Subject: Powered leg prosthesis for our walking trials

Hello,

We study how people with an above-knee amputation walk, climb stairs and stand up when muscle signals steer the leg. We need a powered prosthesis for the right leg, with driven knee and ankle, complete with socket, foot and battery. We will build and maintain it ourselves, ten a year for us and our partner laboratories.

The wearer weighs up to 100 kg. Allow 1000 N on the ball of the foot, 110 mm ahead of the ankle, or on the heel, 70 mm behind it. The knee moves from 5 degrees over-extended to 115 degrees flexed, at up to 400 deg/s, with peaks of 85 N m. The ankle moves from 45 degrees toe down to 25 degrees toe up, at up to 250 deg/s, with peaks of 110 N m. If power fails under 50 N m, the knee may sink at no more than 100 deg/s.

The knee's axis stands 460 mm above the bare sole, within 5 mm. The foot enters a shoe 295 mm long and 90 mm wide inside. The shank is at most 140 mm wide and 170 mm deep, and reaches no more than 75 mm from the load line toward the other leg. The whole leg should weigh 5.1 kg. The socket mounts on the standard four-sided pyramid. The residual limb is about 138 mm across near its end and 160 mm at the top.

We record both joint angles, the force along the shank and ten muscle channels. A charge should last an hour of walking. Use is indoors, with dust and sweat but no rain. We want to take up wear with hand tools, leaving battery and electronics in place.

Parts and shop work should stay under 15,000 euros a leg. Our workshop machines, welds, bends sheet and prints plastics. Suppliers nearby cast, mould, forge, cut gears, heat-treat, grind, coat and assemble circuit boards.

Regards,
The gait laboratory

# The design

**What a step asks of the leg**

The wearer's 1000 N on the ball of the foot, 110 mm ahead of the ankle, makes 110 N m. That equals the ankle's peak, so drive and structure share one worst case. The knee needs 85 N m. Both joints move fast between these peaks, so each drive must also be quick and easy to turn backwards.

**Two drives inside a shank**

I consider a ball screw and crank for each joint. A 40 mm crank swinging through the knee's 120 degrees has only 20 mm of lever at both ends. There 85 N m takes 4.25 kN, twice the force at mid-travel, and the deeply bent end is where the wearer stands up. Wave gears keep their torque constant, but I expect two sets to take too much of the budget. Belts and stock chains also keep it constant and are cheap to replace.

A 200 W brushless motor gives 0.119 N m continuously. About 120:1 brings it to the joint's speed. Two chain stages would need 11:1 each: an 88-tooth wheel at 6.35 mm pitch is 178 mm across, more than the allowed depth. Three stages fit:

- a 3 mm belt, 11:84 teeth;
- a single chain, 8:34 at the knee and 8:37 at the ankle;
- a twin chain, 9:34.

This gives 122.6:1 and 133.4:1. Nearly all drive parts are common to both joints, which doubles the batches and serves the cost aim.

The motors lie crosswise on the outer side. Along the shank they would need angle gears. The battery and board are on the outer side too, so the side toward the other leg carries only low caps and a thin cover plate.

**Torque, speed and heat**

At 85 per cent efficiency, 85 N m needs 85 / (122.6 × 0.85) = 0.82 N m at the knee motor, about 40 A. The ankle needs 110 / (133.4 × 0.85) = 0.97 N m, about 47 A. The motors turn at 8,200 and 5,600 rpm at full joint speed.

Continuous torque is 0.119 × 0.85 × 122.6 = 12.4 N m at the knee and 13.5 N m at the ankle. Walking exceeds this at times, so the controller reads each winding's temperature and cuts the torque back. A cut under load could let the knee buckle. So a buzzer on the board warns the wearer first, and the controller cuts only while the leg is unloaded; how much heat the windings must still have in reserve at the warning is to be worked out.

The last chain is the tight spot. Its wheel has a pitch radius of 34.4 mm, so 110 N m pulls 3.2 kN, against roughly 1.8 kN allowable. The next chain, 9.525 mm pitch, needs a 103 mm wheel for the same teeth. The ankle's round end is 82 mm across and clears the foot bracket by 2 mm. The model has the small twin chain, overloaded for moments, but the knee's too pulls 2.5 kN, and a break drops the wearer. Both last stages need a 9.525 mm chain rated for the full peak, with rows and teeth still to be chosen. With 34 teeth the round ends of both cases grow by 17 mm in radius, so the socket must sit higher and the two axes closer together.

**A spring that helps the ankle**

A die spring of 161 N/mm works beside the ankle drive from 2 degrees toe down. The foot's lever, 33 mm long, pushes it through a hardened plunger. At 12 degrees toe up it is squeezed 8.3 mm and gives 1.34 kN × 32.8 mm = 44 N m. The drive then supplies 66 N m, and the chain pull falls to 1.9 kN. At the 25-degree stop the spring gives 83 N m.

**Cases that hold the shafts square**

Each case is two halves in 7075 aluminium, 34 mm thick together, with 2.5 mm walls. Castings would need patterns for four different halves, which ten legs a year don't repay. I mill them from plate in two set-ups each; the ankle's inner half needs a third for an oil hole in its edge. Pockets 12 mm across leave 1.1 mm of skin and take weight out of the floors.

Foot and spring hang outside the main bearing. At the stop, the spring's 2.54 kN acts 29.2 mm outside it, and the other bearing is 24.9 mm inside it. From the spring alone, the inner half therefore takes 3.0 kN sideways. The wall round the ankle output is 2.5 mm, too thin for a screw or dowel, so three tenons 12 mm wide key the halves together.

**Taking up wear from one side**

Intermediate shafts run in needle bearings held by eccentric carriers. A hexagon rod through each hollow shaft turns both carriers together. Only the inner caps clamp the wall, so chains are set with a pin spanner from the side away from battery and board. The motor slides for the belt, and its screws are reached under a push-in cap. A plain belt would wrap the pinion by only 118 degrees, or 3.6 teeth. An idler on its back keeps about six in mesh.

**Wheels, shafts and stops**

The first and second shafts are 16MnCr5, turned, with milled teeth, then case-hardened and ground. They serve as their own bearing races. Sprockets and output shafts are 42CrMo4.

Two dogs on each output shaft meet a lug in the case. Urethane pads soften the arrival, then steel lies on aluminium. With 110 N m at a radius of 27.5 mm, the force is 4 kN. On 3 × 6.4 mm of lug it presses with about 210 MPa, against a yield of about 460, even if the pad carries nothing. The blow of a drive arriving at full speed comes on top and has yet to be calculated.

**Measuring the force along the shank**

A gauged solid shank would feel 110 N m of bending together with the force we want. Instead, the cases join by two short parallel links, and a 5 kN button cell closes the remaining direction. The links slope by 24 degrees, so the cell also feels about 0.45 of any fore-and-aft force. Strain gauges on both links must measure that force for subtraction, which takes two more inputs on the board. The forks leave only 0.5 mm beside each link, so gauges and wires must be sunk into it. As drawn, 100 N fore and aft puts 109 N into the two links together, which strains their 10 × 24 mm of aluminium each by only 3 millionths on average. A slimmer waist that still carries the bending has to be worked out together with the gauges. The links' lines are 83 mm apart and the cell sits 41.5 mm behind the ankle. Each link carries 1000 × (110 + 41.5) / 83 = 1.8 kN. A soft bush preloads the cell by about 100 N. Its button bears on a steel anvil 1 mm thick: at the cell's full 5 kN this leaves about 280 MPa on the aluminium behind, where 0.5 mm would leave 440. An encoder faces a magnet on each output shaft.

**Foot and socket**

The foot plate is milled 7075, 8 mm thick at the bracket and tapering both ways. At the bracket's edge, 81 N m on a 72 × 8 mm section gives 105 MPa. A carbon plate would be springier and lighter but needs a mould. Foam and rubber are cut from sheet. Only the toe cap has a mould.

The socket is printed in PA12, so a new limb shape needs no tooling. Its floor is bonded between a bought pyramid receiver and an aluminium disc, drawn together by one M10 screw.

**Power, wiring and a dead battery**

Eight lithium cells give 29.6 V × 4 Ah = 118 Wh. Both drives at peak torque and full speed take about 70 A; the pack gives 80 A for 10 s. When supply fails, two relays short the knee motor and it brakes itself. A 3.3 ohm resistor absorbs returned energy when the pack is full.

One board carries both bridges and all sensor inputs. A swapped plug could drive a joint the wrong way, or put 5 V on the load cell, which runs on 3.3 V. The six sensor plugs therefore have seven poles, one more than any of them needs: each has a different hole filled, and only its own header lacks that pin. The knee motor's header has pins and the ankle motor's has sockets, so these two plugs can't be swapped either. Ten electrodes feed an amplifier on the socket. Its cable crosses the knee with slack. Motors, chains, belts, bearings, spring, pack and pyramid parts are bought.

**Building it**

Carriers and bearings go into the halves, then the motor with its belt and bridge. The chains are hung on their sprockets in the hand and lowered in with the three shafts. The inner half closes the case. The two units are then linked, and the load block, foot, knee member, encoders, board, battery and socket follow. The foot goes on toe down, clear of the plunger.

**Check against the brief**

- Knee height: met as drawn, 400 + 46 + 8 + 7 + 2 = 463 mm, but only 2 mm under the limit. What the larger ankle case adds below its axis must come off the 400 mm between the axes; whether both drives still fit there is open.
- Foot: met, 285 × 77 mm.
- Shank: met as drawn, 124 mm wide over caps and switch guard, 149 mm deep, 64 mm from load line to inner caps; the larger cases must keep within the 16, 21 and 11 mm that are left.
- Ranges: met as drawn, at the metal stops; the last 3 degrees or so squeeze the pads. The larger cases must clear socket and foot all the way.
- Speeds and peak torques: not shown yet. They ask seven and eight times the motors' continuous torque; whether the motors give that at speed, on a sagging pack, must be worked out from their data, then tested. The last chains as drawn miss the peak torques, and their life is the main doubt.
- 1000 N on ball and heel: by calculation the foot plate carries it, at 105 MPa against a yield of about 460. The links' pull puts 19 MPa on the 4 × 24 mm beside their pins; their twist is still to be added. The ankle's last chain doesn't carry it. The whole path, printed socket included, is to be proof-loaded.
- Power failure: about 80 deg/s estimated, to be tested. Hot windings brake less: some 65 K above the estimate's temperature the knee reaches 100 deg/s, so the hot case must be calculated first.
- Mass: missed, about 5.9 kg against 5.1 kg. Stronger chains add to it and I know no cheap cure: can the trials take a heavier leg?
- Pyramid and limb sizes: met, with a bought standard pyramid and a socket 138 mm across inside near its end, 159 mm at the brim's high side.
- Angles, force and ten muscle channels: all fitted, but the force along the shank is missed for now, as fore-and-aft force disturbs the load cell; accuracy to be tested.
- One hour per charge: to be tested; it allows a mean of 118 W.
- Indoor use: dust and sweat to be tested; the gear cases are closed, but with plain washers instead of seals at the main bearings. The board is open, and its varnish isn't in the model yet. The leg is not waterproof.
- Wear taken up with electronics in place: met, as cap screws, spanner holes and motor screws are all reached from the inner side.
- Cost: not costed; it must be set against the 15,000 euros before release. Shared drives, stock chains and almost no tooling serve it.

Other weak spots remain. Holding the leg out level in a shoe needs an estimated 13.3 N m at the knee, just over its continuous 12.4. The output shaft's wall is 1.5 mm beside its M18 thread, and the pulley's rim is thin under its grooves. How long the windings bear that hold, and the stresses in shaft and rim, are to be worked out.

The model that follows has neither the larger last chains with their cases nor the link gauges. These, the windings' heat reserve, the other sums left open above and the answer on the mass hold up its release.

design.py (build123d, millimetres) builds the pieces and their assembly, and ends with product, the parts list, where each made piece names the folder of its shop programs. Its other words: bodies: what moves as one, the first standing still; joins: how the copies of a body hold; joints: a tree, each at 0 in the pose drawn; stops: copies that meet at the end of a range; couples: gears, screws, belts and cables; followers: pushed along until they touch; springs: their two ends; cables: drawn only; order: each copy with the way it comes from, and how far; show: about six seconds of the product at work; stands: false if it is held, hung or bolted down; mounted: what a wall, door or bench holds; bends: pressed aside as the other moves; carries: the load of its use; yearly: how many are made in a year; spec: the ratings, loads, sizes and flows of such a product; drives: what moves each axis; tools: tool points with their payload. Part 1 of 4:

FILE: design.py
"""Powered knee and ankle prosthesis (right leg): two belt-and-chain gear cases, joined by a load sensor."""
import math
from functools import cache

from build123d import *


# The shank's frame: origin on the ankle axis, x toward the heel, y up to the knee, z toward the other leg.
# z = 0 is the outer face of the gear cases; motors, battery, board and both hubs lie at negative z.


def polar(r, angle, about=(0, 0)):
    return about[0] + r * math.cos(math.radians(angle)), about[1] + r * math.sin(math.radians(angle))


def ring_of(r, angles, about=(0, 0)):
    return [polar(r, a, about) for a in angles]


def wrapped(circles):
    """Lines and arcs round a row of circles, as (start, end, centre, signed radius); a line has no centre."""
    runs = []
    for (x0, y0, r0), (x1, y1, r1) in zip(circles, circles[1:] + circles[:1]):
        way = math.degrees(math.atan2(y1 - y0, x1 - x0) - math.asin((r1 - r0) / math.hypot(x1 - x0, y1 - y0)))
        runs.append((polar(r0, way - 90, (x0, y0)), polar(r1, way - 90, (x1, y1))))
    steps = []
    for (x, y, r), before, after in zip(circles, runs[-1:] + runs, runs):
        if r:
            steps.append((before[1], after[0], (x, y), r))
        steps.append((*after, None, 0))
    return steps


def bearing(p, about):
    return math.degrees(math.atan2(p[1] - about[1], p[0] - about[0]))


def span(step):
    """The length of such a line or arc."""
    start, end, centre, r = step
    return math.radians((bearing(end, centre) - bearing(start, centre)) * math.copysign(1, r) % 360) * abs(r) if centre else math.dist(start, end)


# ---- Pose and axes
SHANK_LENGTH = 400
LEAN, KNEE_POSE, ANKLE_POSE = 24.2, 5, 4.5
KNEE_RANGE, ANKLE_RANGE = (-5, 115), (-45, 25)  # flexion; toe down to toe up
CENTRE_Z = -20  # load line through socket and foot, beside the cases
ANKLE_HEIGHT = 99.5

# ---- Transmission: pitch, teeth of wheel and pinion, pitches in the loop
TWIN = (6.35, 34, 9, 46)  # heavy chain 04CH-2 (ANSI 25H-2)
KNEE_CHAIN, ANKLE_CHAIN = (6.35, 34, 8, 42), (6.35, 37, 8, 44)  # heavy chain 04CH-1 (ANSI 25H)
BELT = (3, 84, 11, 104)  # round-tooth belt, 3 mm pitch
MOTOR_TORQUE, EFFICIENCY = 0.119, 0.85  # N m, continuous
ROLLER, CHAIN_PIN, CHAIN_INSIDE, CHAIN_OVER, PLATE_H, CHAIN_PLATE, CHAIN_W, TWIN_ROWS = 3.3, 2.3, 3.18, 5.26, 6, 1.04, 8.9, (-3.75, 3.75)
TWIN_Z, SINGLE_Z, BELT_Z = 12.3, 25.5, 12.1
TOOTH_W, TIP_RELIEF = 2.7, 0.4
BELT_W, BELT_BACK, BELT_LAND = 15, 0.8, 0.38
BELT_TOOTH = ((0.88, 0), (0.75, 0.8), (0.3, 1.15))  # half a tooth: along the belt, below the land
GROOVE_D, GROOVE_SINK = 2, 0.3
IDLER, IDLER_AT = (8, 16, BELT_W / 3), (15.7, 163.5)  # three 688 bearings on the belt's back keep six teeth of the pinion in mesh; their place from the motor


def pitch_radius(stage, teeth):
    return stage[0] * teeth / 2 / math.pi if stage == BELT else stage[0] / 2 / math.sin(math.pi / teeth)


def tip_radius(stage, teeth):
    return round(stage[0] / 2 * (0.52 + 1 / math.tan(math.pi / teeth)), 1)


@cache
def loop(stage):
    """Centre distance, slant of the runs, and pitches in one run and round the pinion."""
    pitch, big, small, count = stage
    step, c = pitch_radius(stage, big) - pitch_radius(stage, small), 70
    for _ in range(40):
        slant = math.asin(step / c)
        run = (count - big * (0.5 + slant / math.pi) - small * (0.5 - slant / math.pi)) / 2
        c = math.hypot(run * pitch, step)
    return c, math.degrees(slant), run, small * (0.5 - slant / math.pi)


def on_loop(stage, s):
    """The point s pitches along a chain, clockwise from the top of the large wheel."""
    pitch, big, small, count = stage
    c, slant, run, wrap = loop(stage)
    r1, r2, s = pitch_radius(stage, big), pitch_radius(stage, small), s % count
    if s < run:
        return polar(s * pitch, -slant, polar(r1, 90 - slant))
    if s < run + wrap:
        return polar(r2, 90 - slant - (s - run) * 360 / small, (c, 0))
    if s < 2 * run + wrap:
        return polar((s - run - wrap) * pitch, 180 + slant, polar(r2, slant - 90, (c, 0)))
    return polar(r1, slant - 90 - (s - 2 * run - wrap) * 360 / big)


def belt_line(c, out=0):
    """The belt's pitch line, anticlockwise round pulley, pinion and idler."""
    return wrapped([(0, 0, pitch_radius(BELT, BELT[1]) + out), (c, 0, pitch_radius(BELT, BELT[2]) + out), (*polar(*IDLER_AT, (c, 0)), out - IDLER[1] / 2 - BELT_BACK)])


@cache
def belt_centres():
    c = 70
    for _ in range(40):
        c += (BELT[0] * BELT[3] - sum(map(span, belt_line(c)))) / 2
    return c


def on_belt(s, out):
    """The point s pitches along the belt, and so far outside its pitch line."""
    s = s % BELT[3] * BELT[0]
    for step in belt_line(belt_centres()):
        if s <= span(step) + 1e-6:
            start, end, centre, r = step
            if centre:
                return polar(abs(r + out), bearing(start, centre) + math.degrees(s / r), centre)
            return polar(out, bearing(end, start) - 90, polar(s, bearing(end, start), start))
        s -= span(step)


# The carriers' eccentrics, and where they point with new chains, from the line of the chain that each tightens.
# They take up 1 % of wear in both chains: the small one also wins back what the large one gives away.
LARGE_THROW, SMALL_THROW = (1.2, 245), (2.1, 115)


class Unit:
    """One drive: its four shafts from output to motor, and how each wheel and loop stands."""

    def __init__(self, output, chain, lines, turn, swing):
        self.stages, self.lines, self.shafts, self.turns, self.phases = (TWIN, chain, BELT), lines, [output], [turn], []
        for stage, line in zip(self.stages[:2], lines):
            c, slant, run, _ = loop(stage)
            self.phases.append((90 - slant + line - self.turns[-1]) * stage[1] / 360 % 1)
            self.turns.append(line + 90 - slant - (self.phases[-1] - run) * 360 / stage[2])
            self.shafts.append(polar(c, line, self.shafts[-1]))
        pulley, run, pinion = belt_line(belt_centres())[:3]
        self.phases.append((self.turns[-1] - lines[2] - bearing(pulley[0], pulley[2])) * BELT[1] / 360 % 1)
        self.turns.append(lines[2] + bearing(pinion[0], pinion[2]) + (self.phases[-1] - (span(pulley) + span(run)) / BELT[0]) * 360 / BELT[2])
        self.shafts.append(polar(belt_centres(), lines[2], self.shafts[-1]))
        self.output, self.second, self.first, self.motor = self.shafts
        self.idler = polar(IDLER_AT[0], IDLER_AT[1] + lines[2], self.motor)
        self.throws = [line + angle + swing for line, (_, angle) in zip(lines, (LARGE_THROW, SMALL_THROW))]
        self.large, self.small = (polar(-e, angle, at) for (e, _), angle, at in zip((LARGE_THROW, SMALL_THROW), self.throws, self.shafts[1:3]))
        self.rated = round(MOTOR_TORQUE * EFFICIENCY * math.prod(stage[1] / stage[2] for stage in self.stages), 1)


PRESS, PIN_PRESS, RING_PRESS, SLIP = 0.03, 0.02, 0.01, 0.03  # interference of a needle cup, a pin and a ball bearing; play of a slip fit
HEX_TURN = 5  # from the stop dogs to a corner of the output hexagon
KNEE = Unit((0, SHANK_LENGTH), KNEE_CHAIN, (256, 300, 305), 60 - KNEE_POSE - HEX_TURN, 0)
ANKLE = Unit((0, 0), ANKLE_CHAIN, (86.5, 78.5, 118.5), -ANKLE_POSE - HEX_TURN, 12)

# ---- Gear cases
CASE_T, PARTING, FLOOR, WALL, ANKLE_R = 34, 17, 2.5, 2.5, 41
FLANK_ROUND, EDGE_ROUND, CORNER, LEAD_IN = 6, 3, 3.2, 0.3
LINK_PITCH, LINK_ANGLE, LINK_R, LINK_W, LINK_PIN, LINK_PIN_L, LINK_PLAY = 17, 24, 5, 24, 6, 35, 0.012
LINK_FEET = [(-39, 223), (52, 172.5)]  # pins in the ankle case
LINK_HEADS = [polar(LINK_PITCH, LINK_ANGLE, p) for p in LINK_FEET]  # pins in the knee case
BLOCK_Y = (184.5, 195)  # faces that bear on the load block
# Outlines, anticlockwise, as the circles that they wrap: x, y, radius (negative: a hollow).
KNEE_FLANK = [(14, 278, 44.5), (53, 348, -29.5), (0, SHANK_LENGTH, 42), (-5, 394, 42), (-20, 330, 45), (-95, 243, -60)]
KNEE_OUTLINE = [(54, 220, 30), *KNEE_FLANK, (*LINK_HEADS[0], 7.5), (-7, 223, 4), (4, 217, -3.5),
                (12, 211, -3.5), (19, BLOCK_Y[0] + 14.5, 4), (55.5, BLOCK_Y[1] - 3.5, -3.5), (*LINK_HEADS[1], 7.5)]
ANKLE_FLANK = [(-93, 137, -60), (0, 68, 47), (-47.5, 29.5, -13), (0, 0, ANKLE_R), (46.5, 31.5, -11), (4, 73, 47), (17.5, 133, 46.5)]
ANKLE_OUTLINE = [*ANKLE_FLANK, (*LINK_FEET[1], 7.5), (52, BLOCK_Y[0] - 4, 4), (29, BLOCK_Y[0] + 3.5, -3.5),
                 (-13.5, 191.5, 24), (-22, 224, -8), (*LINK_FEET[0], 7.5), (-13.5, 187, 28.5)]
# The large round runs out toward the slanting joint.
KNEE_RUN_OUT = [(108, 160, 10), *KNEE_FLANK, (-50, 160, 10)]
ANKLE_RUN_OUT = [(-70, 240, 10), *ANKLE_FLANK, (75, 240, 10)]
KNEE_ROOM = [(58, 223, 22.5), *((x, y, r - WALL) for x, y, r in KNEE_FLANK), (-27, 244, 4), (11, 212, -7.5), (23, 212, 4)]
ANKLE_ROOM = [*((x, y, r - WALL) for x, y, r in ANKLE_FLANK), (19, 136, 42), (29, BLOCK_Y[0] + 3.5, -6), (-13.5, 191.5, 21.5), (-13.5, 187, 25.7)]
KNEE_SCREWS = [(-47.7, 381), (-42.2, 281.5), (-9, 224.5), (74, 196), (31, 320.5), (20.5, 347.5)]
ANKLE_SCREWS = [(-38.5, 209), (-24, 161), (-34.6, 111), (-31.5, 36.5), (33.1, 35.3), (53.4, 93.3), (57.2, 160.5)]
KNEE_DOWELS, ANKLE_DOWELS = [(-56, 352), (69, 250)], [(-37, 47), (-36, 178)]
# Round the ankle's output the wall is too thin for a screw or dowel: there three tenons of the outer half key into the inner half
TENONS, TENON_W, TENON_TOP, TENON_R, TENON_GAP = (-45, 0, 45), 12, PARTING + 4, 1, 0.05  # their angles from straight down
COMB_D, COMB_PITCH, COMB_SKIN = 12, 13.2, 1.1  # a honeycomb of pockets lightens the floors
SCREW_SEAT_D, SCREW_SEAT_DEPTH, SCREW_TAP, SCREW_BOSS, DOWEL_D, DOWEL_L = 6, 5, 9, 3.8, 3, 10
SMALL_SEAT, LARGE_SEAT, CAP_SEAT, MOTOR_PORT = 22, 31, 20, 32
CAP_BOSS_R, CAP_BOSS_Z, MAIN_BOSS_R = 13.5, 23.6, 19.5  # cap boss and stop lug stand clear of the dogs' roots
MOUNT_R, MOUNT_Z = 3.5, 6.5  # tapped bosses for what the outer halves carry
MOTOR_D, MOTOR_L, MOTOR_PILOT, MOTOR_BOLT_R, MOTOR_SHAFT, MOTOR_TAP = 30, 64, 13.8, 11, 4, 5
MOTOR_TURN, MOTOR_SHIFT = 6, (-0.7, 3.3)  # from the belt's line to a hole of the motor; how far it slides along that line
KNEE_LUG, ANKLE_LUG, LUG_RIB = 90, -85, 8  # where the stop lugs point
DOG_R, DOG_T, DOG_TOP, DOG_CORNER, DOG_ROOT = (15, 30.5), 6, 30, 1.5, 2  # the two stop dogs of an output shaft
PAD_R, PAD_T, PAD_PROUD, NOTCH_R = (14.7, 26), 4, 1, 1.6
OIL_PORT, PORT_SEAT = polar(26.5, KNEE_LUG, KNEE.output), CASE_T - 3  # opens over the knee's twin sprocket
LINK_OIL_D, LINK_OIL_Z = 3, 20  # oil hole of the front link, in the ankle case's edge

# ---- Turned drive parts: half sections as (radius, z), with a corner's radius or (negative) chamfer
FIRST_NEEDLES, SECOND_NEEDLES, OUTPUT_NEEDLES, MAIN_NEEDLES = (8, 12, 8), (10, 14, 10), (12, 16, 10), (25, 32, 12)  # HK0808, HK1010, HK1210, HK2512
CARRIER_Z = -FLOOR - 1  # inner face of a carrier, from the outer face of its wall
DRAW, CAP_PLAY = 0.2, 0.05  # gap that an inner cap's screws draw on; an outer cap seats on its carrier, and leaves it free in the wall
THRUST_T, END_FLOAT, ROOT = 1, 0.2, 0.5  # washer; play at each end of a shaft; radius of its shoulders
TIE_ROD, TIE_BORE, TIE_GRIP, CAP_T = 4, 5.2, 1.5, 1.9  # a hexagon rod through each hollow shaft turns both its carriers as one


class Carrier:
    """One size of eccentric carrier, with its cap."""

    def __init__(self, throw, needles, seat, flange, bolt_r, screw, cap_r):
        self.eccentric, self.needles, self.seat, self.screw, self.cap_r = throw[0], needles, seat, screw, cap_r
        self.floor = CARRIER_Z + needles[2]
        self.end = self.floor + TIE_GRIP
        self.top = self.end + DRAW + CAP_T
        self.screws, self.spanner = (ring_of(bolt_r, (a - throw[1], a + 180 - throw[1])) for a in (0, 90))
        self.section = [(0, CARRIER_Z), (flange, CARRIER_Z), (flange, -FLOOR), (seat / 2 - 0.02, -FLOOR), (seat / 2 - 0.02, self.end, -LEAD_IN), (0, self.end)]
        self.ends = (THRUST_T + END_FLOAT - self.floor, CASE_T + self.floor - THRUST_T - END_FLOAT)  # of its shaft

    def cap(self, hole, r, root, blend, edge):
        inside, ceiling = self.seat / 2 + 0.1, self.end + DRAW
        return [(inside, 0), (self.cap_r, 0), (self.cap_r, 0.5), (r, root, blend), (r, self.top, edge), (hole, self.top), (hole, ceiling), (inside, ceiling)]


SMALL = Carrier(SMALL_THROW, FIRST_NEEDLES, SMALL_SEAT, 12.5, 8.7, 2, 14)
LARGE = Carrier(LARGE_THROW, SECOND_NEEDLES, LARGE_SEAT, 17.5, 12.5, 2.5, 19.5)
SMALL_CAP, LARGE_CAP = SMALL.cap(2, 12.2, 2.3, 2.5, 0.6), LARGE.cap(3, 16.8, 3.5, 4, 0.8)
CAP_RING, RING_GROOVE, RING_GROOVE_R, SPIGOT_R, SPIGOT_Z = (30, 1), (-2.1, -0.7), MOTOR_PORT / 2 - 0.8, MOTOR_PORT / 2 - 0.05, -4  # the O-ring is squeezed 20 %
PRY_R, PRY_GAP = 19.5, 0.9  # a blade goes under the motor cap's rim
MOTOR_CAP = [(14, SPIGOT_Z), (SPIGOT_R, SPIGOT_Z, -0.4), (SPIGOT_R, RING_GROOVE[0]), *((RING_GROOVE_R, z) for z in RING_GROOVE), (SPIGOT_R, RING_GROOVE[1]), (SPIGOT_R, 0),
             (PRY_R, 0), (PRY_R, PRY_GAP), (22, PRY_GAP), (22, 1.6), (20.3, 3, 1.2), (20.3, 5.5, 1.5), (0, 5.5), (0, 4), (14, 4)]
OUTPUT_CAP_Z, OUTPUT_CAP_TOP, KNEE_CAP_R, ANKLE_CAP_R = -8.5, 5, 19, 12
PULLEY_R, PULLEY_WEB, PULLEY_RIM = round(pitch_radius(BELT, BELT[1]) - BELT_LAND, 2), (8, 12), 37
PULLEY_Z = (BELT_Z - BELT_W / 2 - 0.2, BELT_Z + BELT_W / 2 + 0.2)
FIRST_FLANGE_Z = (PULLEY_WEB[1], PULLEY_WEB[1] + 2)
PULLEY_BOLT_R, PULLEY_BOLTS, PULLEY_WINDOWS, FIRST_FLANGE_R = 12.3, range(0, 360, 72), (5, 24.5, 23), 15  # windows: number, radius of their circle, diameter
PINION_FLANGE, PINION_HUB, PINION_SCREW_Z = (6.5, 0.8), (5, 25.4), 23  # radius and thickness; radius and top
OUTBOARD = (4, 13, 5)  # 624, which carries the end of the motor's shaft
BRIDGE_Z, BRIDGE_LEG_R, BRIDGE_BOSS_R, BRIDGE_BORE, POST_SHOULDER_R = (21.4, 26), 3.2, 8, 11.5, 5
SECOND_HEX, SECOND_SEAT, SECOND_BLANK_R, WHEEL_HUB_R, WHEEL_WINDOWS, WHEEL_WASHER_T = 11, (22.5, 28.5), 6.9, 10, 5, 1.5
FIRST_R, SECOND_R, MAIN_R = (needles[0] / 2 - 0.005 for needles in (FIRST_NEEDLES, SECOND_NEEDLES, MAIN_NEEDLES))  # h5 journals
TWIN_FACES = (TWIN_Z + TWIN_ROWS[0] - TOOTH_W / 2, TWIN_Z + TWIN_ROWS[1] + TOOTH_W / 2)
SINGLE_FACES = (SINGLE_Z - TOOTH_W / 2, SINGLE_Z + TOOTH_W / 2)
OUTPUT_HEX, OUTPUT_END, OUTPUT_PILOT, OUTPUT_TIP = 21, -35.5, 29, CASE_T + 1.5
RACE = (8, *OUTPUT_NEEDLES[::2])  # IR 8 x 12 x 10: no wheel could grind the shaft's tip between the dogs
RACE_SEAT, TIP_R = OUTPUT_TIP - RACE[2], (RACE[0] - SLIP) / 2
FLANGE_R, FLANGE_Z, FLANGE_BOLT_R, FLANGE_BOLTS, FLANGE_DOWELS, FLANGE_DOWEL = 32, (TWIN_FACES[1], TWIN_FACES[1] + 4), 20.5, (60, 120, 240, 300), (90, 270), 6
FLANGE_QUARTER = [(DOG_R[1] - 4, 1.5, 4), (20, 15, -4.2), (*polar(FLANGE_BOLT_R, FLANGE_BOLTS[0]), 5.2)]  # a tapered web under the dogs, and a lobe for screws and dowel
FLANGE_HALF = [*FLANGE_QUARTER, (0, FLANGE_BOLT_R, 5), *((-x, y, r) for x, y, r in FLANGE_QUARTER[::-1])]
FLANGE_OUTLINE = FLANGE_HALF + [(-x, -y, r) for x, y, r in FLANGE_HALF]
TWIN_WEB_Z, TWIN_RIM, TWIN_GROOVE, TWIN_WINDOWS = FLANGE_Z[0] - 4, 29.7, 31, (22.5, (28, 152, 208, 332), 12)  # windows: radius of their circle, angles, diameter
MAIN_WASHER_D, MAIN_FLOAT = 36, 0.1
MAIN_BOSS_Z, HUB_FACE = TWIN_WEB_Z - THRUST_T - MAIN_FLOAT, -THRUST_T - MAIN_FLOAT
PLUG_THREAD, PLUG_PITCH, PLUG_L, PLUG_BORE, OUTPUT_BORE_END = 18, 1.5, 14, 13, 15.5
HUB_R, HUB_Z, HUB_COLLAR_R = 17, (-36.5, -3.5), 15
# Each hub is slit, and drawn shut on its hexagon by two M5 screws.
SLIT_W, CLAMP_X, CLAMP_Z, CLAMP_SEAT, CLAMP_SEAT_D, CLAMP_TAP, CLAMP_EAR = 1.5, 18, (-28, -12), 7, 9.5, 19, 23.5
KNEE_CLAMP, FOOT_CLAMP = (0, -1), (-30, 1)  # where the slit points, and the side of the screws' heads
PLUG_HEAD_R, PLUG_HEAD_T, PLUG_SPANNER_R, MAGNET = 14, 3.5, 11.5, (6, 3)  # the magnet is magnetised across its diameter


def toothed(stage, teeth, z):
    """The half section over one row of teeth, rising in z; the flanks narrow toward the tips."""
    tip, half = tip_radius(stage, teeth), TOOTH_W / 2
    return [(tip - 1.5, z - half), (tip, z - half + TIP_RELIEF), (tip, z + half - TIP_RELIEF), (tip - 1.5, z + half)]


def twin_rows(teeth, groove, corner=0):
    low, high = (toothed(TWIN, teeth, TWIN_Z + z) for z in TWIN_ROWS)
    return [*low, (groove, low[-1][1], corner), (groove, high[0][1], corner), *high]


def second_wheel(stage):
    return [(SECOND_BLANK_R, SECOND_SEAT[0]), (WHEEL_HUB_R, SECOND_SEAT[0]), (WHEEL_HUB_R, SINGLE_FACES[0], 0.8), *toothed(stage, stage[1], SINGLE_Z),
            (WHEEL_HUB_R, SINGLE_FACES[1]), (WHEEL_HUB_R, SECOND_SEAT[1]), (5, SECOND_SEAT[1]), (5, SECOND_SEAT[0] + SECOND_BLANK_R - 5)]


def wheel_windows(stage):
    """Their places and diameter: from the hub to 4.5 under the pitch circle."""
    d = math.floor(pitch_radius(stage, stage[1]) - 4.5) - WHEEL_HUB_R - 1
    return pattern(WHEEL_WINDOWS, WHEEL_HUB_R + 1 + d / 2), d + 0.5


PULLEY = [(4, PULLEY_WEB[0]), (PULLEY_RIM, PULLEY_WEB[0]), (PULLEY_RIM, PULLEY_Z[0]), (PULLEY_R, PULLEY_Z[0]), (PULLEY_R, PULLEY_Z[1]), (PULLEY_RIM, PULLEY_Z[1]), (PULLEY_RIM, PULLEY_WEB[1]), (4, PULLEY_WEB[1], -ROOT - 0.1)]
FIRST_SHAFT = [(TIE_BORE / 2, SMALL.ends[0]), (FIRST_R, SMALL.ends[0], -LEAD_IN), (FIRST_R, FIRST_FLANGE_Z[0], ROOT), *((FIRST_FLANGE_R, z) for z in FIRST_FLANGE_Z), (4.4, FIRST_FLANGE_Z[1], ROOT),
               (4.4, SINGLE_FACES[0], ROOT), *toothed(KNEE_CHAIN, KNEE_CHAIN[2], SINGLE_Z), (FIRST_R, SINGLE_FACES[1], ROOT), (FIRST_R, SMALL.ends[1], -LEAD_IN), (TIE_BORE / 2, SMALL.ends[1])]
SECOND_SHAFT = [(TIE_BORE / 2, LARGE.ends[0]), (SECOND_R, LARGE.ends[0], -LEAD_IN), (SECOND_R, 4.2), (5.5, 4.7), (5.5, TWIN_FACES[0], ROOT), *twin_rows(TWIN[2], 5.5, ROOT), (5.5, TWIN_FACES[1], ROOT),
                (5.5, SECOND_SEAT[0] - 1, ROOT), (7.8, SECOND_SEAT[0] - 1), (7.8, SECOND_SEAT[0]), *((SECOND_BLANK_R, z) for z in SECOND_SEAT), (SECOND_R, SECOND_SEAT[1], ROOT),
                (SECOND_R, LARGE.ends[1], -LEAD_IN), (TIE_BORE / 2, LARGE.ends[1])]
TWIN_WHEEL = [(OUTPUT_PILOT / 2, TWIN_WEB_Z, -0.3), (TWIN_RIM, TWIN_WEB_Z, 0.8), (TWIN_RIM, TWIN_FACES[0]), *twin_rows(TWIN[1], TWIN_GROOVE), (OUTPUT_PILOT / 2, FLANGE_Z[0], -ROOT - LEAD_IN)]
OUTPUT_BORE_R = (PLUG_THREAD - PLUG_PITCH) / 2
OUTPUT_SHAFT = [(PLUG_THREAD / 2, OUTPUT_END), (12.2, OUTPUT_END, -0.6), (12.2, HUB_FACE), (MAIN_R, HUB_FACE + 0.5), (MAIN_R, TWIN_WEB_Z), (OUTPUT_PILOT / 2 - 0.02, TWIN_WEB_Z, -0.3),
                (OUTPUT_PILOT / 2 - 0.02, FLANGE_Z[0], ROOT), (FLANGE_R, FLANGE_Z[0]), (FLANGE_R, DOG_TOP), (TIP_R, DOG_TOP), (TIP_R, OUTPUT_TIP, -0.5), (0, OUTPUT_TIP),
                (0, OUTPUT_BORE_END + 3), (OUTPUT_BORE_R, OUTPUT_BORE_END), (OUTPUT_BORE_R, OUTPUT_END + PLUG_L + 3), (PLUG_THREAD / 2, OUTPUT_END + PLUG_L + 3)]  # before flange, dogs and hexagon are milled
END_PLUG = [(0, -PLUG_HEAD_T), (PLUG_HEAD_R, -PLUG_HEAD_T, -0.5), (PLUG_HEAD_R, 0), (PLUG_THREAD / 2 - 1.2, 0), (PLUG_THREAD / 2 - 1.2, 3), (PLUG_THREAD / 2, 3), (PLUG_THREAD / 2, PLUG_L, -1.2),
            (PLUG_BORE / 2, PLUG_L), (PLUG_BORE / 2, 1), (0, 1)]

# ---- Ankle spring, beside the case: from 2 degrees toe down, the foot's lever pushes a plunger into a die spring
# It gives 44 N m at the 12 degrees of late stance, and 83 at the stop.
DIE_SPRING, SPRING_PRELOAD, SPRING_TRAVEL = (25, 12.5, 64), 0.5, 15.5  # ISO 10243, extra heavy: hole, rod, free length; 161 N/mm
SPRING_HEADING, SPRING_OFFSET, SPRING_Z, SPRING_MOUTH, ENGAGES = 35, 32.6, -23, 11, -2
LEVER_R, LEVER_ANGLE, LEVER_PIN, LEVER_END, LEVER_FORK, FORK_ROOT = 33, 144, (8, 32), 6.5, (-31.5, -8.5), 21
HOUSING_TAP = 7  # depth of the holes in its foot
HOUSING_R, HOUSING_FLOOR, HOUSING_FOOT, HOUSING_RIB, HOUSING_BLEND = 14.5, 3, 5.5, (3.7, 18.5), 5.5  # foot: half its width; rib: half its width, and its height
PLUNGER_D, PLUNGER_T, NOSE_D, GUIDE_L, PLUNGER_BORE = 26, 3, 10, 4, (6.5, -13)  # the bore's diameter, and where it ends
SPRING_SCREWS, SPRING_DOWEL, ARM_SCREWS, SPRING_BOSS_R = (5, 59), (19, 6), (7, 19), 5.5  # from the housing's mouth; the dowel's diameter
SPRING_SEAT = GUIDE_L + PLUNGER_T + DIE_SPRING[2] - SPRING_PRELOAD


def along_spring(s):
    return polar(SPRING_MOUTH + s, SPRING_HEADING, polar(SPRING_OFFSET, SPRING_HEADING + 90))


def nose_at(ankle):
    """Where the lever's pin bears, from the housing's mouth."""
    return LEVER_R * math.cos(math.radians(LEVER_ANGLE - ankle - SPRING_HEADING)) + LEVER_PIN[0] / 2 - SPRING_MOUTH


PLUNGER_PUSH = nose_at(ANKLE_POSE) - nose_at(ENGAGES)
NOSE_R, NOSE_END = NOSE_D / 2 - 0.035, round(nose_at(ENGAGES), 1)
PLUNGER = [(0, NOSE_END), (NOSE_R, NOSE_END, -0.5), (NOSE_R, GUIDE_L, ROOT), (PLUNGER_D / 2 - 0.05, GUIDE_L, -LEAD_IN),
           (PLUNGER_D / 2 - 0.05, GUIDE_L + PLUNGER_T), (6, GUIDE_L + PLUNGER_T, ROOT), (6, GUIDE_L + PLUNGER_T + 2.5, -0.5), (PLUNGER_BORE[0] / 2, GUIDE_L + PLUNGER_T + 2.5), (PLUNGER_BORE[0] / 2, PLUNGER_BORE[1]), (0, PLUNGER_BORE[1])]
GUIDE = [(NOSE_D / 2, 0), (PLUNGER_D / 2 + PRESS, 0), (PLUNGER_D / 2 + PRESS, GUIDE_L, -LEAD_IN), (NOSE_D / 2, GUIDE_L, -ROOT)]

# ---- Load sensor
# The block is screwed to the ankle case alone. The knee case touches it only at the load cell's button, and through a soft bush that preloads this.
BLOCK_X, BLOCK_FLANGE_T, BLOCK_RELIEF = (29, 54), 4, 0.4
BLOCK_TOP = CASE_T + 0.5  # the plate stands clear of both cases, so that no load passes the cell by
CELL, CELL_BUTTON, CELL_AT, CELL_LEAD, ANVIL = (16, 6), (4, 1), (41.5, 9.5), 4, (16, 13, 1)  # diameter and height; x and z; hole for its cable
CELL_SEAT, PILLAR_TOP = BLOCK_Y[1] - ANVIL[2] - CELL_BUTTON[1] - CELL[1], BLOCK_Y[1] - 1.8
CELL_LEAD_Y, CELL_SLEEVE = CELL_SEAT + CELL[1] / 2, (2.6, CELL_LEAD, 5)  # keeps the cable off the hole's edges
BLOCK_PILLAR = [(BLOCK_X[i], (BLOCK_Y[0], PILLAR_TOP)[j], 1.5) for i, j in ((0, 0), (1, 0), (1, 1), (0, 1))]
BLOCK_FLANGE = [(26, 175, 4), (47, 175, 4), (55.5, 183, 3), (55.5, 196.5, 3), (40.5, 198, 5.3), (34.5, 210.5, 3), (24.5, 210.5, 5.3), (22, 219, 3), (5, 219, 3), (5, 199, 4)]
BLOCK_TO_KNEE, BLOCK_TO_ANKLE = [(26, 202)], [(34, 180), (42.5, 180)]
BUSH, BUSH_OFFSET = (4, 10, 5.5), 0.5  # bore, outside, length; its seat lies off its screw, for about 100 N
BUSH_SEAT = (BLOCK_TO_KNEE[0][0], BLOCK_TO_KNEE[0][1] - BUSH_OFFSET)
PLATE_T, PLATE_SCREW = 1.5, (41.5, 189.5)
PLATE_OUTLINE = [(12, 169, 4), (56, 167.5, 1), (56.5, 194.5, 1), (17.5, 194.5, 0.5), (27, 185, 0.6), (12, 185, 1)]

# ---- Thigh: heights along it from the knee axis
MEMBER_TOP, MEMBER_HALF, STUD_D, STUD_L = 40, 20, 12, 16
SHIM_T, CROSS_PIN, CROSS_PIN_Y = 0.3, (4, 32), 32  # the shim lets the pyramid face forward when it is tight; then its stud is drilled for the pin
MEMBER_OUTLINE = [(0, 0, HUB_R), (CLAMP_EAR - 3, -5, 3), (CLAMP_EAR - 3, 11, 3), (20.5, 23.5, -7), *((x, MEMBER_TOP - SHIM_T - 3, 3) for x in (MEMBER_HALF - 3, 3 - MEMBER_HALF)), (-24, 22, -12)]
DOME_R, DOME_BASE_R, DOME_BASE_T = 30, 19, 3
DOME_Z = MEMBER_TOP + DOME_BASE_T - math.sqrt(DOME_R ** 2 - DOME_BASE_R ** 2)
PYRAMID_TOP, PYRAMID_SIDE, PYRAMID_SLOPE, PYRAMID_GRIP = 61, 17.5, 15, 56  # the standard four-sided pyramid
RECEIVER_R, RECEIVER_Z, SOCKET_FLOOR, BOND = 21, (46, 76), 83, 0.3
TONGUE_W, TONGUE_TURN, TONGUE_R = 14, 215, 48.5
# The socket's floor lies bonded between the receiver and a disc; the screw draws the disc's spigot onto the receiver, metal on metal
FLOOR_DISC = [(5.5, RECEIVER_Z[1]), (13, RECEIVER_Z[1]), (13, SOCKET_FLOOR - 3), (30, SOCKET_FLOOR - 3), (30, SOCKET_FLOOR, -LEAD_IN), (11.2, SOCKET_FLOOR), (5.5, SOCKET_FLOOR - 5.7)]
VALVE_D, VALVE_FLANGE, VALVE_R, VALVE_Z, VALVE_TURN = 22, 30, (68.5, 75), 116, 125  # suction holds the socket on the limb
SOCKET_OUTSIDE = [(24, 50), (40, 61), (59, 79), (69, 98), (72.5, 125)]
SOCKET_INSIDE = [(48, SOCKET_FLOOR), (58, 89), (65, 101), (69, 125)]
SOCKET_TOP = [(83, 270), (80, 270)]
BRIM = [(-90, 226), (-30, 232), (30, 250), (90, 262)]  # low at the groin, high at the hip
ELECTRODES, ELECTRODE_Z, ELECTRODE_D, ELECTRODE_R = 10, 150, 16, (69.5, 79)
AMPLIFIER, AMPLIFIER_Z, AMPLIFIER_Y = (36, 9, 30), 190, 80
SOCKET_CLIP, SOCKET_CLIP_H = (12, 71, 132), 8

# ---- Foot: heights from the ankle axis
FOOT_TOP, FOOT_PLATE_T, FOAM_T, SOLE_T, HEEL_PAD_T, KEY_HOLE = -46, 8, 7, 2, 6, 14
HEEL_X, TOE_CAP_X, PLATE_TIP_X, HEEL_PAD_X, FOOT_HALF, HEEL_R = 92, -106, -168, 35, 36, 24
PLATE_FLAT, TIP_T, HEEL_T = 30, 2.5, 3  # the plate tapers from the bracket to both ends
FOOT_BOLTS = [(x, y) for x in (-15, 15) for y in (-10, 10)]
FOOT_PLAN = [(HEEL_X, -FOOT_HALF, HEEL_R), (HEEL_X, FOOT_HALF, HEEL_R), (-80, FOOT_HALF, 100), (PLATE_TIP_X, 29, 24), (PLATE_TIP_X, -29, 24), (-80, -FOOT_HALF, 100)]
# x, width, underside, top, corner radius
TOE_SECTIONS = [(TOE_CAP_X, 77, -63, -39, 6), (-130, 76, -62.5, -39, 7), (-152, 73, -61.5, -39.3, 8), (-170, 65, -60, -41, 7.5),
                (-182, 50, -58.2, -44.5, 5.5), (-190, 28, -56.2, -49, 3), (-193, 12, -54.8, -51.8, 1.2)]
BASE_X, BASE_HALF, BASE_R, BASE_T, WEB_HALF, WEB_FILLET, FOOT_TAP = 29, 31, 22, 3, 22.5, 5.5, 13.5
BRACKET_WINDOW = [(-9.5, -41.5, 5.3), (9.5, -41.5, 5.3), (9.5, -16, 5.3), (-9.5, -16, 5.3)]

# ---- Battery, encoders and board, on the outer side
BATTERY = (62, 100, 54)  # eight pouch cells of 6 x 60 x 90, with their tabs, wrap and protection board
BOX_AT, BOX_TURN, BOX_HALF, BOX_Y, BOX_Z, BOX_WALL, LID_T = (6, 300.7), 25, 35, (-74, 59.5), (-70.5, -10.5), 2, 2.5
BOX_FEET = [(-28, 17), (16, 28), (-25, -40), (14, -40)]
LID_SCREWS = [(x, y) for x in (4.5 - BOX_HALF, BOX_HALF - 4.5) for y in (BOX_Y[0] + 4.5, BOX_Y[1] - 4.5)]
TOP_FOAM, SIDE_PAD, SIDE_GAP, RIB, SKIRT = 6, (50, 24, 3), 2, (1.6, 32), (1.6, 8)  # foam is squeezed by a third, and leaves the cells room to swell
SWITCH_AT, SWITCH_GUARD, EXIT_X, EXIT_Z, EXIT_D, JACK_AT = (0, -62.5), (24, 17, 6.5), -17, BOX_Z[0] + 9, 12, (-61.5, -50)
CLIP_PITCH, CLIP_L, CLIP_H, POWER_D, ANGLE_D, MUSCLE_D = 5, 6, 2.5, 3.6, 2.4, 3
SIDE_CLIPS, SIDE_CLIP_Z, POWER_CLIP_Y = (-45, 30), -19, BOX_Y[0] - 8
ENCODER_D, ENCODER_Z, ENCODER_BOLT_R, ARM_T, POST_T = 22, (-49.5, -41.5), 8, 3, 9
ARM_RING_Z, ARM_RING_PLAY, ARM_RIM = (-41, -38), 0.3, 2  # a ring round the end plug's head centres the arm; a rim centres the encoder
KNEE_POST, KNEE_ARM = [(-40.5, 377), (-40, 365)], (35.5, 0, -10)  # an arm: radius of its post, and the levels of its foot
ANKLE_POST, ANKLE_ARM = [*map(along_spring, ARM_SCREWS)], (24, SPRING_Z - HOUSING_RIB[1], ENCODER_Z[0] - ARM_T)
BOARD_Z, BOARD_T = -12, 1.6
BOARD_OUTLINE = [(60, 100, 3), (60, 174.5, 3), (48, 174.5, 2), (48, 204, 5), (2, 204, 3), (2, 174.5, 2), (-26, 174.5, 3), (-26, 102, 10), (-40, 60, 10), (-40, 33, 3), (-25, 33, 3), (-25, 40.5, 3)]
BOARD_HOLES = [(-21, 63), (49, 99), (-21.5, 103), (12, 164.5)]
PHASE_PLUGS, PHASE_PITCH, BATTERY_PLUG, BRAKE_PLUG, SERVICE_SOCKET = [(33, 169), (-9, 169)], 6.5, (11, 198.5), (54.5, 166), (-34, 46)
SIGNAL_PLUGS = {"knee Hall": (56, 128), "ankle Hall": (-22.5, 88), "load": (56, 110), "muscle": (-30, 71), "knee angle": (-7, 69), "ankle angle": (-8, 61.5)}
PHASE_HOLE, BATTERY_HOLE, BATTERY_PITCH, BRAKE_HOLE, BRAKE_PITCH, FUSE_AT, FUSE_PEG = 3.7, 4.5, 7.2, 1.8, 5, (12, 182), 2.4
PHASE_PLUG_SIZE, BATTERY_PLUG_SIZE, BRAKE_PLUG_SIZE, SIGNAL_PLUG_SIZE, SERVICE_SIZE = (21, 8.4, 20), (15.5, 8.2, 24), (10.2, 5.2, 16), (15.9, 4.5, 8), (9, 20, 9)
# The signal plugs are JST PH with seven poles. As a key, the first in SIGNAL_PLUGS has hole 1 filled, the second hole 2 and so on, and its header lacks that pin.
BUZZER, BUZZER_AT = (12, 9.5), (25, 125)  # diameter and height; it warns the wearer before the torque is cut back
RESISTOR_AT, RESISTOR_SIZE, RESISTOR_HOLE = (44, 140), (16, 21, 5), 6  # TO-247, under the board: the case takes its heat
PACK_VOLTS, PEAK_AMPS, BRAKE_OHMS = 29.6, (40, 47), 3.3  # knee and ankle motor

UP = (Align.CENTER, Align.CENTER, Align.MIN)
DOWN = (Align.CENTER, Align.CENTER, Align.MAX)
CLEARANCE = {2: 2.4, 2.5: 2.9, 3: 3.4, 4: 4.5, 5: 5.5, 6: 6.6, 10: 11}
SINK = 2.24  # an ISO 10642 head, in diameters


# ---- Outlines and sketches
def cornered(points):
    """Lines and arcs of a polygon whose corners have a radius, a chamfer (negative) or neither."""
    circles = []
    for before, point, after in zip(points[-1:] + points, points, points[1:] + points[:1]):
        here, r = Vector(*point[:2]), point[2] if len(point) > 2 else 0
        back, on = (Vector(*before[:2]) - here).normalized(), (Vector(*after[:2]) - here).normalized()
        if r < 0:
            circles += [(*tuple(here - way * r)[:2], 0) for way in (back, on)]
        elif r > 0:
            centre = here + (back + on).normalized() * (r / math.sin(math.radians(back.get_angle(on)) / 2))
            circles.append((centre.X, centre.Y, math.copysign(r, on.cross(back).Z)))
        else:
            circles.append((here.X, here.Y, 0))
    return wrapped(circles)


def flat(steps):
    """The face inside such lines and arcs."""
    edges = []
    for start, end, centre, r in steps:
        if centre:
            way = Vector(centre[1] - start[1], start[0] - centre[0]) * r
            edges.append(Edge.make_tangent_arc(start, way.normalized(), end))
        else:
            edges.append(Edge.make_line(start, end))
    face = Face(Wire(edges))
    return face if face.normal_at().Z > 0 else -face


def level(z):
    return Plane.XY.offset(z)


def half_section(points):
    return Plane.XZ * flat(cornered(points))


def oblong(x, y, r):
    return flat(cornered([(-x, -y, r), (x, -y, r), (x, y, r), (-x, y, r)]))


def circle_at(at, r):
    return Face(Wire.make_circle(r, Plane((*at, 0))))


def blended(face, r):
    """The face with its corners rounded to r, as a cutter leaves a pocket; a negative r fills the hollows of a boss."""
    return Face(face.outer_wire().offset_2d(-r).offset_2d(r))


def hexagon(across, turn=0):
    return ring_of(across / math.sqrt(3), range(turn, turn + 360, 60))

@cache
def teeth_outline(stage, teeth):
    """Roller seats and flanks as for ISO 606; a gap points along x."""
    pitch_r, tip = pitch_radius(stage, teeth), tip_radius(stage, teeth) + 0.1
    seat, flank, spread = ROLLER / 2 + 0.06, 0.12 * ROLLER * (teeth + 2), 68 - 45 / teeth
    end, centre = polar(seat, 180 - spread, (pitch_r, 0)), polar(seat + flank, 180 - spread, (pitch_r, 0))
    far = math.hypot(*centre)
    top = polar(tip, math.degrees(math.atan2(centre[1], centre[0]) - math.acos((far ** 2 + tip ** 2 - flank ** 2) / (2 * far * tip))))
    steps = []
    for k in range(teeth):
        def turned(p, side=1, n=k):
            return polar(math.hypot(*p), side * math.degrees(math.atan2(p[1], p[0])) + n * 360 / teeth)
        steps += [(turned(top, -1), turned(end, -1), turned(centre, -1), flank), (turned(end, -1), turned(end), turned((pitch_r, 0)), -seat),
                  (turned(end), turned(top), turned(centre), flank), (turned(top), turned(top, -1, k + 1), (0, 0), tip)]
    return steps


def tooth_gaps(stage, teeth):
    return Face(Wire.make_circle(tip_radius(stage, teeth) + 2), [flat(teeth_outline(stage, teeth)).outer_wire()])


def bore(places, d, z0, z1, lead=()):
    """Holes from z0 up to z1, with a lead-in at the ends named."""
    r = d / 2
    low = [(r + LEAD_IN, z0), (r, z0 + LEAD_IN)] if z0 in lead else [(r, z0)]
    high = [(r, z1 - LEAD_IN), (r + LEAD_IN, z1)] if z1 in lead else [(r, z1)]
    tool = Solid.revolve(half_section([(0, z0), *low, *high, (0, z1)]), 360, Axis.Z)
    return [Pos(*p) * tool for p in places]


def countersunk(places, d, face, depth):
    """Clearance holes for countersunk screws, from the face at that z through depth (negative: downward)."""
    way, r, head = math.copysign(1, depth), CLEARANCE[d] / 2, SINK * d / 2
    tool = Solid.revolve(half_section([(0, face), (head, face), (r, face + way * (head - r)), (r, face + depth), (0, face + depth)]), 360, Axis.Z)
    return [Pos(*p) * tool for p in places]


def pattern(count, r):
    return ring_of(r, [(k + 0.5) * 360 / count for k in range(count)])


# ---- Gear cases
def in_box(p):
    return polar(math.hypot(*p), math.degrees(math.atan2(p[1], p[0])) + BOX_TURN, BOX_AT)


class Case:
    def __init__(self, unit, outline, run_out, room, screws, dowels, pins, mounts, block, lug, travel):
        self.unit, self.outline, self.run_out, self.room, self.screws, self.dowels = unit, outline, run_out, room, screws, dowels
        self.pins, self.mounts, self.block, self.lug = pins, mounts, block, lug
        self.spread = 90 - (travel[1] - travel[0]) / 2  # from the lug to where a dog stands at an end of the range
        self.pads = [Pos(*unit.output) * Rot(0, 0, lug + side * self.spread) * Pos(sum(PAD_R) / 2, -side * (DOG_T / 2 + PAD_T / 2 - PAD_PROUD)) for side in (-1, 1)]
        self.motor_screws = ring_of(MOTOR_BOLT_R, [unit.lines[2] + MOTOR_TURN + a for a in (90, 270)], unit.motor)
        self.seats = [(unit.large, LARGE), (unit.small, SMALL)]


KNEE_CASE = Case(KNEE, KNEE_OUTLINE, KNEE_RUN_OUT, KNEE_ROOM, KNEE_SCREWS, KNEE_DOWELS, LINK_HEADS, [*map(in_box, BOX_FEET), *KNEE_POST], BLOCK_TO_KNEE, KNEE_LUG, KNEE_RANGE)
ANKLE_CASE = Case(ANKLE, ANKLE_OUTLINE, ANKLE_RUN_OUT, ANKLE_ROOM, ANKLE_SCREWS, ANKLE_DOWELS, LINK_FEET, [*BOARD_HOLES, RESISTOR_AT], BLOCK_TO_ANKLE, ANKLE_LUG, ANKLE_RANGE)


def slot(at, angle, length, width):
    return flat(wrapped([(*polar(length / 2, angle + a, at), width / 2) for a in (0, 180)]))


def link_pockets(case):
    """Each link lies in a fork between the halves, open toward the other unit."""
    way = LINK_ANGLE + 180 * (case is KNEE_CASE)
    return [slot(polar(LINK_PITCH / 2, way, p), way, LINK_PITCH, 2 * LINK_R + 1) for p in case.pins]


def motor_slots(case):
    """For the pilot and both screws: the motor slides with its bridge to tighten the belt."""
    line, (back, on) = case.unit.lines[2], MOTOR_SHIFT
    return [slot(polar((back + on) / 2, line, p), line, on - back, width) for p, width in [(case.unit.motor, MOTOR_PILOT + 0.2), *((p, CLEARANCE[3]) for p in case.motor_screws)]]


def largest(shape):
    return shape.faces().sort_by(SortBy.AREA)[-1]


def boss(room, p, r, reach=2 * CORNER):
    """Round a hole; one that stands near the wall joins it."""
    gap, near, _ = room.outer_wire().distance_to_with_closest_points(Vector(*p))
    return flat(wrapped([(*p, r), (near.X, near.Y, r)])) if room.is_inside(Vector(*p)) and r < gap < r + reach else circle_at(p, r)


@cache
def gear_room(case):
    """The pocket for wheels and chains, round the bosses of screws and dowels."""
    room = flat(wrapped(case.room))
    return blended(largest(room.cut(*(boss(room, p, SCREW_BOSS, 4 * CORNER) for p in case.screws + case.dowels + case.block))), CORNER)


@cache
def gear_floor(case):
    """What is left of the pocket's floor between the bosses."""
    room = gear_room(case)
    bosses = [boss(room, p, MOUNT_R) for p in case.mounts]
    if case is KNEE_CASE:
        bosses += [circle_at(KNEE.output, MAIN_BOSS_R), flat(wrapped([(*p, MOUNT_R) for p in KNEE_POST]))]
    else:
        front, rear, dowel = map(along_spring, (*SPRING_SCREWS, SPRING_DOWEL[0]))
        bosses += [flat(wrapped([(*ANKLE.output, MAIN_BOSS_R + 1), (*dowel, SPRING_BOSS_R), (*front, SPRING_BOSS_R)])), boss(room, rear, SPRING_BOSS_R)]
    floor = largest(room.cut(*bosses))
    return Face(blended(floor, CORNER + 0.1).outer_wire(), floor.inner_wires())


def lug_sector(case, inset):
    """Between two faces that lie so far inside the dogs' end positions."""
    apex = polar(inset / math.sin(math.radians(case.spread)), case.lug, case.unit.output)
    return flat(cornered([apex, polar(60, case.lug - case.spread, apex), polar(70, case.lug, apex), polar(60, case.lug + case.spread, apex)]))


@cache
def upper_room(case):
    """The pocket beside the output cap's boss and the stop lug, which reaches from there to the wall."""
    cap_boss = Pos(*case.unit.output) * Rot(0, 0, case.lug) * circle_at((0, 0), CAP_BOSS_R)
    return blended(largest(gear_room(case).cut(cap_boss, lug_sector(case, DOG_T / 2))), CORNER + 0.1)


def lug_hollow(case):
    """The ankle's wide lug is two ribs."""
    return blended(gear_room(case).intersect(lug_sector(case, DOG_T / 2 + LUG_RIB)).faces()[0].cut(circle_at(case.unit.output, CAP_BOSS_R + 1)).face(), CORNER + 0.1)


def pad_notches(case):
    return [place * Pos(0, side * PAD_T / 2) * oblong((PAD_R[1] - PAD_R[0]) / 2, PAD_T, NOTCH_R) for place, side in zip(case.pads, (-1, 1))]


def honeycomb(case, floor, hub, rim):
    """Where a pocket fits into this floor: clear of the seats, of a hub round the output, and of a rim along the wall."""
    r, (x, y) = COMB_D / 2, case.unit.output
    solid = [((x, y), hub), (case.unit.motor, MOTOR_PORT / 2 + 2), *((at, carrier.cap_r) for at, carrier in case.seats)]
    grid = [polar(j * COMB_PITCH, 30, (x, y + i * COMB_PITCH)) for j in range(-6, 8) for i in range(-18, 19)]
    return [p for p in grid if all(math.dist(p, at) > size + r for at, size in solid) and floor.is_inside(Vector(*p))
            and all(wire.distance_to(Vector(*p)) > r + 0.5 for wire in floor.wires()) and flat(wrapped(case.room)).outer_wire().distance_to(Vector(*p)) > r + rim]


def inner_honeycomb(case):
    return honeycomb(case, upper_room(case), 22, 2)


def outer_honeycomb(case):
    """The ankle's floor stays whole under the spring."""
    return honeycomb(case, gear_floor(case), 36 if case is KNEE_CASE else 78, 0)


def link_oil_hole():
    """z points in along it, from outside the case's edge."""
    return Pos(*polar(LINK_R + 3, 180, LINK_FEET[0]), LINK_OIL_Z) * Rot(0, 90, 0)


def above_seam(width, top):
    """All that lies above the ankle's parting face and round its tenons, or their notches."""
    side = [(width / 2 + 2 * TENON_R, PARTING - 1), (width / 2 + 2 * TENON_R, PARTING), (width / 2, PARTING, TENON_R), (width / 2, top, TENON_R)]
    section = Pos(0, 2 * WALL - ANKLE_R) * half_section([*side, *((-x, *rest) for x, *rest in side[::-1])])
    with BuildPart() as room:
        with Locations((0, 0, PARTING)):
            Box(2 * SHANK_LENGTH, 2 * SHANK_LENGTH, CASE_T, align=UP)
        for angle in TENONS:
            extrude(Rot(0, 0, angle) * section, 3 * WALL, mode=Mode.SUBTRACT)
    return room.part


def inner_half(case):
    unit, roof = case.unit, CASE_T - FLOOR
    with BuildPart() as flank:
        extrude(level(PARTING - 1) * flat(wrapped(case.run_out)), CASE_T - PARTING + 1)
        fillet(flank.edges().group_by(Axis.Z)[-1], FLANK_ROUND)
    with BuildPart() as half:
        extrude(level(PARTING) * flat(wrapped(case.outline)), CASE_T - PARTING)
        fillet(half.edges().group_by(Axis.Z)[-1], EDGE_ROUND)
        add(flank.part, mode=Mode.INTERSECT)
        extrude(level(PARTING) * gear_room(case), CAP_BOSS_Z - PARTING, dir=(0, 0, 1), mode=Mode.SUBTRACT)
        for pocket in (upper_room(case), *pad_notches(case), *([lug_hollow(case)] if case is ANKLE_CASE else [])):
            extrude(level(CAP_BOSS_Z) * pocket, roof - CAP_BOSS_Z, dir=(0, 0, 1), mode=Mode.SUBTRACT)
        add(bore(inner_honeycomb(case), COMB_D, roof, CASE_T - COMB_SKIN), mode=Mode.SUBTRACT)
        for pocket in link_pockets(case):
            extrude(level(PARTING) * pocket, LINK_W / 2 + 0.05, mode=Mode.SUBTRACT)
        add([*bore([unit.output], CAP_SEAT, CAP_BOSS_Z, CASE_T, [CASE_T]), *bore([unit.motor], MOTOR_PORT, roof, CASE_T, [CASE_T]),
             *bore([unit.large], LARGE_SEAT, roof, CASE_T, [roof]), *bore([unit.small], SMALL_SEAT, roof, CASE_T, [roof]), *bore(case.pins, LINK_PIN + LINK_PLAY, PARTING, CASE_T, [CASE_T]),
             *bore(case.dowels, DOWEL_D + SLIP, PARTING, PARTING + DOWEL_L / 2 + 0.5), *bore(case.screws, CLEARANCE[3], PARTING, CASE_T)], mode=Mode.SUBTRACT)
        add(bore(case.screws, SCREW_SEAT_D, CASE_T - SCREW_SEAT_DEPTH, CASE_T), mode=Mode.SUBTRACT)
        if case is KNEE_CASE:
            add(bore([OIL_PORT], 3, CAP_BOSS_Z, CASE_T), mode=Mode.SUBTRACT)
            add(bore([OIL_PORT], SCREW_SEAT_D, PORT_SEAT, CASE_T), mode=Mode.SUBTRACT)
        else:
            add(link_oil_hole() * bore([(0, 0)], LINK_OIL_D, 0, 4)[0], mode=Mode.SUBTRACT)
            add(above_seam(TENON_W, TENON_TOP + TENON_GAP), mode=Mode.INTERSECT)
    return half.part


def outer_half(case):
    unit, top = case.unit, TENON_TOP + 1 if case is ANKLE_CASE else PARTING
    with BuildPart() as half:
        extrude(flat(wrapped(case.outline)), top)
        fillet(half.edges().group_by(Axis.Z)[0], EDGE_ROUND)
        extrude(level(MOUNT_Z) * gear_room(case), top - MOUNT_Z, dir=(0, 0, 1), mode=Mode.SUBTRACT)
        extrude(level(FLOOR) * gear_floor(case), MOUNT_Z - FLOOR, dir=(0, 0, 1), mode=Mode.SUBTRACT)
        extrude(level(MOUNT_Z) * circle_at(unit.output, MAIN_BOSS_R), MAIN_BOSS_Z - MOUNT_Z)
        add(bore(outer_honeycomb(case), COMB_D, COMB_SKIN, FLOOR), mode=Mode.SUBTRACT)
        for pocket in link_pockets(case):
            extrude(level(PARTING) * pocket, -LINK_W / 2 - 0.05, mode=Mode.SUBTRACT)
        for opening in motor_slots(case):
            extrude(opening, FLOOR, mode=Mode.SUBTRACT)
        for at, carrier in case.seats:
            add(bore([at], carrier.seat, 0, FLOOR, [FLOOR]), mode=Mode.SUBTRACT)
            add(bore([at], 2 * carrier.cap_r + 0.6, 0, DRAW + CAP_PLAY), mode=Mode.SUBTRACT)
        add([*bore([unit.output], MAIN_NEEDLES[1] - PRESS, 0, MAIN_BOSS_Z, [0]), *bore(case.pins, LINK_PIN - PIN_PRESS, 0, PARTING),
             *bore(case.dowels, DOWEL_D - PIN_PRESS, PARTING - DOWEL_L / 2, PARTING), *bore(case.screws, 3, PARTING - SCREW_TAP, PARTING),
             *bore(case.mounts, 3, 0, MOUNT_Z), *bore(case.block, 3, 0, SCREW_TAP)], mode=Mode.SUBTRACT)
        if case is ANKLE_CASE:
            add([*countersunk(map(along_spring, SPRING_SCREWS), 4, MOUNT_Z, -MOUNT_Z), *bore([along_spring(SPRING_DOWEL[0])], SPRING_DOWEL[1] - PIN_PRESS, 0, MOUNT_Z)], mode=Mode.SUBTRACT)
            add(above_seam(TENON_W - SLIP, TENON_TOP), mode=Mode.SUBTRACT)
    return half.part


def make_knee_inner_half():
    return inner_half(KNEE_CASE)


def make_knee_outer_half():
    return outer_half(KNEE_CASE)


def make_ankle_inner_half():
    return inner_half(ANKLE_CASE)


def make_ankle_outer_half():
    return outer_half(ANKLE_CASE)


# ---- Carriers and caps: z = 0 is the outer face of the wall that holds them
def shaft_carrier(size):
    """Holds a needle bearing off centre: turning it in its wall tightens a chain."""
    with BuildPart() as carrier:
        revolve(half_section(size.section), Axis.Z)
        add([*bore([(size.eccentric, 0)], size.needles[1] - PRESS, CARRIER_Z, size.floor, [CARRIER_Z]), *bore(size.screws, size.screw, CARRIER_Z, size.end)], mode=Mode.SUBTRACT)
        extrude(Pos(size.eccentric, 0) * flat(cornered(hexagon(TIE_ROD + 0.02))), size.end, mode=Mode.SUBTRACT)
    return carrier.part


def make_small_carrier():
    return shaft_carrier(SMALL)


def make_large_carrier():
    return shaft_carrier(LARGE)


def tie_rod(size):
    with BuildPart() as rod:
        extrude(level(-size.end) * flat(cornered(hexagon(TIE_ROD))), CASE_T + 2 * size.end)
    return rod.part


def make_small_tie_rod():
    return tie_rod(SMALL)


def make_large_tie_rod():
    return tie_rod(LARGE)


def plain_ring(inside, outside, thickness):
    with BuildPart() as ring:
        Cylinder(outside / 2, thickness, align=UP)
        Cylinder(inside / 2, thickness, align=UP, mode=Mode.SUBTRACT)
    return ring.part


def make_small_washer():
    """Lies in the cup's outer end, between the shaft and the carrier's floor."""
    return plain_ring(TIE_BORE, FIRST_NEEDLES[0] - 0.4, THRUST_T)


def make_large_washer():
    return plain_ring(TIE_BORE, SECOND_NEEDLES[0] - 0.4, THRUST_T)


def make_main_washer():
    """One on each side of the main bearing, against the sprocket and the hub."""
    return plain_ring(MAIN_NEEDLES[0] + 0.3, MAIN_WASHER_D, THRUST_T)


def make_sprocket_washer():
    """Lies between the second shaft's sprocket and the inner carrier, and keeps the sprocket on its hexagon"""
    return plain_ring(SECOND_NEEDLES[0] + 2 * ROOT, 2 * WHEEL_HUB_R, WHEEL_WASHER_T)


def shaft_cap(size, section):
    """Two screws draw cap and carrier together over the wall; a pin spanner turns both by the other two holes."""
    with BuildPart() as cap:
        revolve(half_section(section), Axis.Z)
        add([*countersunk(size.screws, size.screw, size.top, -size.top), *bore(size.spanner, size.screw, 0, size.top)], mode=Mode.SUBTRACT)
    return cap.part


def make_small_cap():
    return shaft_cap(SMALL, SMALL_CAP)


def make_large_cap():
    return shaft_cap(LARGE, LARGE_CAP)


def make_motor_cap():
    """Held by its O-ring; it is prised off to reach the screws that set the belt."""
    with BuildPart() as cap:
        revolve(half_section(MOTOR_CAP), Axis.Z)
    return cap.part


def output_cap_section(r):
    seat, spigot, floor = (OUTPUT_NEEDLES[1] - PRESS) / 2, (CAP_SEAT - SLIP) / 2, OUTPUT_CAP_Z + OUTPUT_NEEDLES[2] + 0.5
    return [(seat, OUTPUT_CAP_Z, -LEAD_IN), (spigot, OUTPUT_CAP_Z, -0.4), (spigot, 0), (r, 0), (r, 0.6), (r - 1.5, 2.1, 2), (r - 1.5, OUTPUT_CAP_TOP, 1.2),
            (2, OUTPUT_CAP_TOP), (2, floor), (seat, floor)]


def output_cap(r):
    """Carries the output shaft's needle bearing; an M4 grub screw closes its grease hole."""
    with BuildPart() as cap:
        revolve(half_section(output_cap_section(r)), Axis.Z)
    return cap.part


def make_knee_cap():
    return output_cap(KNEE_CAP_R)


def make_ankle_cap():
    return output_cap(ANKLE_CAP_R)


def bridge_legs():
    return ring_of(MOTOR_BOLT_R, (MOTOR_TURN + 90, MOTOR_TURN + 270))


def bridge_plate():
    left, right = bridge_legs()
    return flat(wrapped([(0, 0, BRIDGE_BOSS_R + 0.5), (*left, BRIDGE_LEG_R + 0.5), (*polar(*IDLER_AT), POST_SHOULDER_R + 0.5), (*right, BRIDGE_LEG_R + 0.5)]))
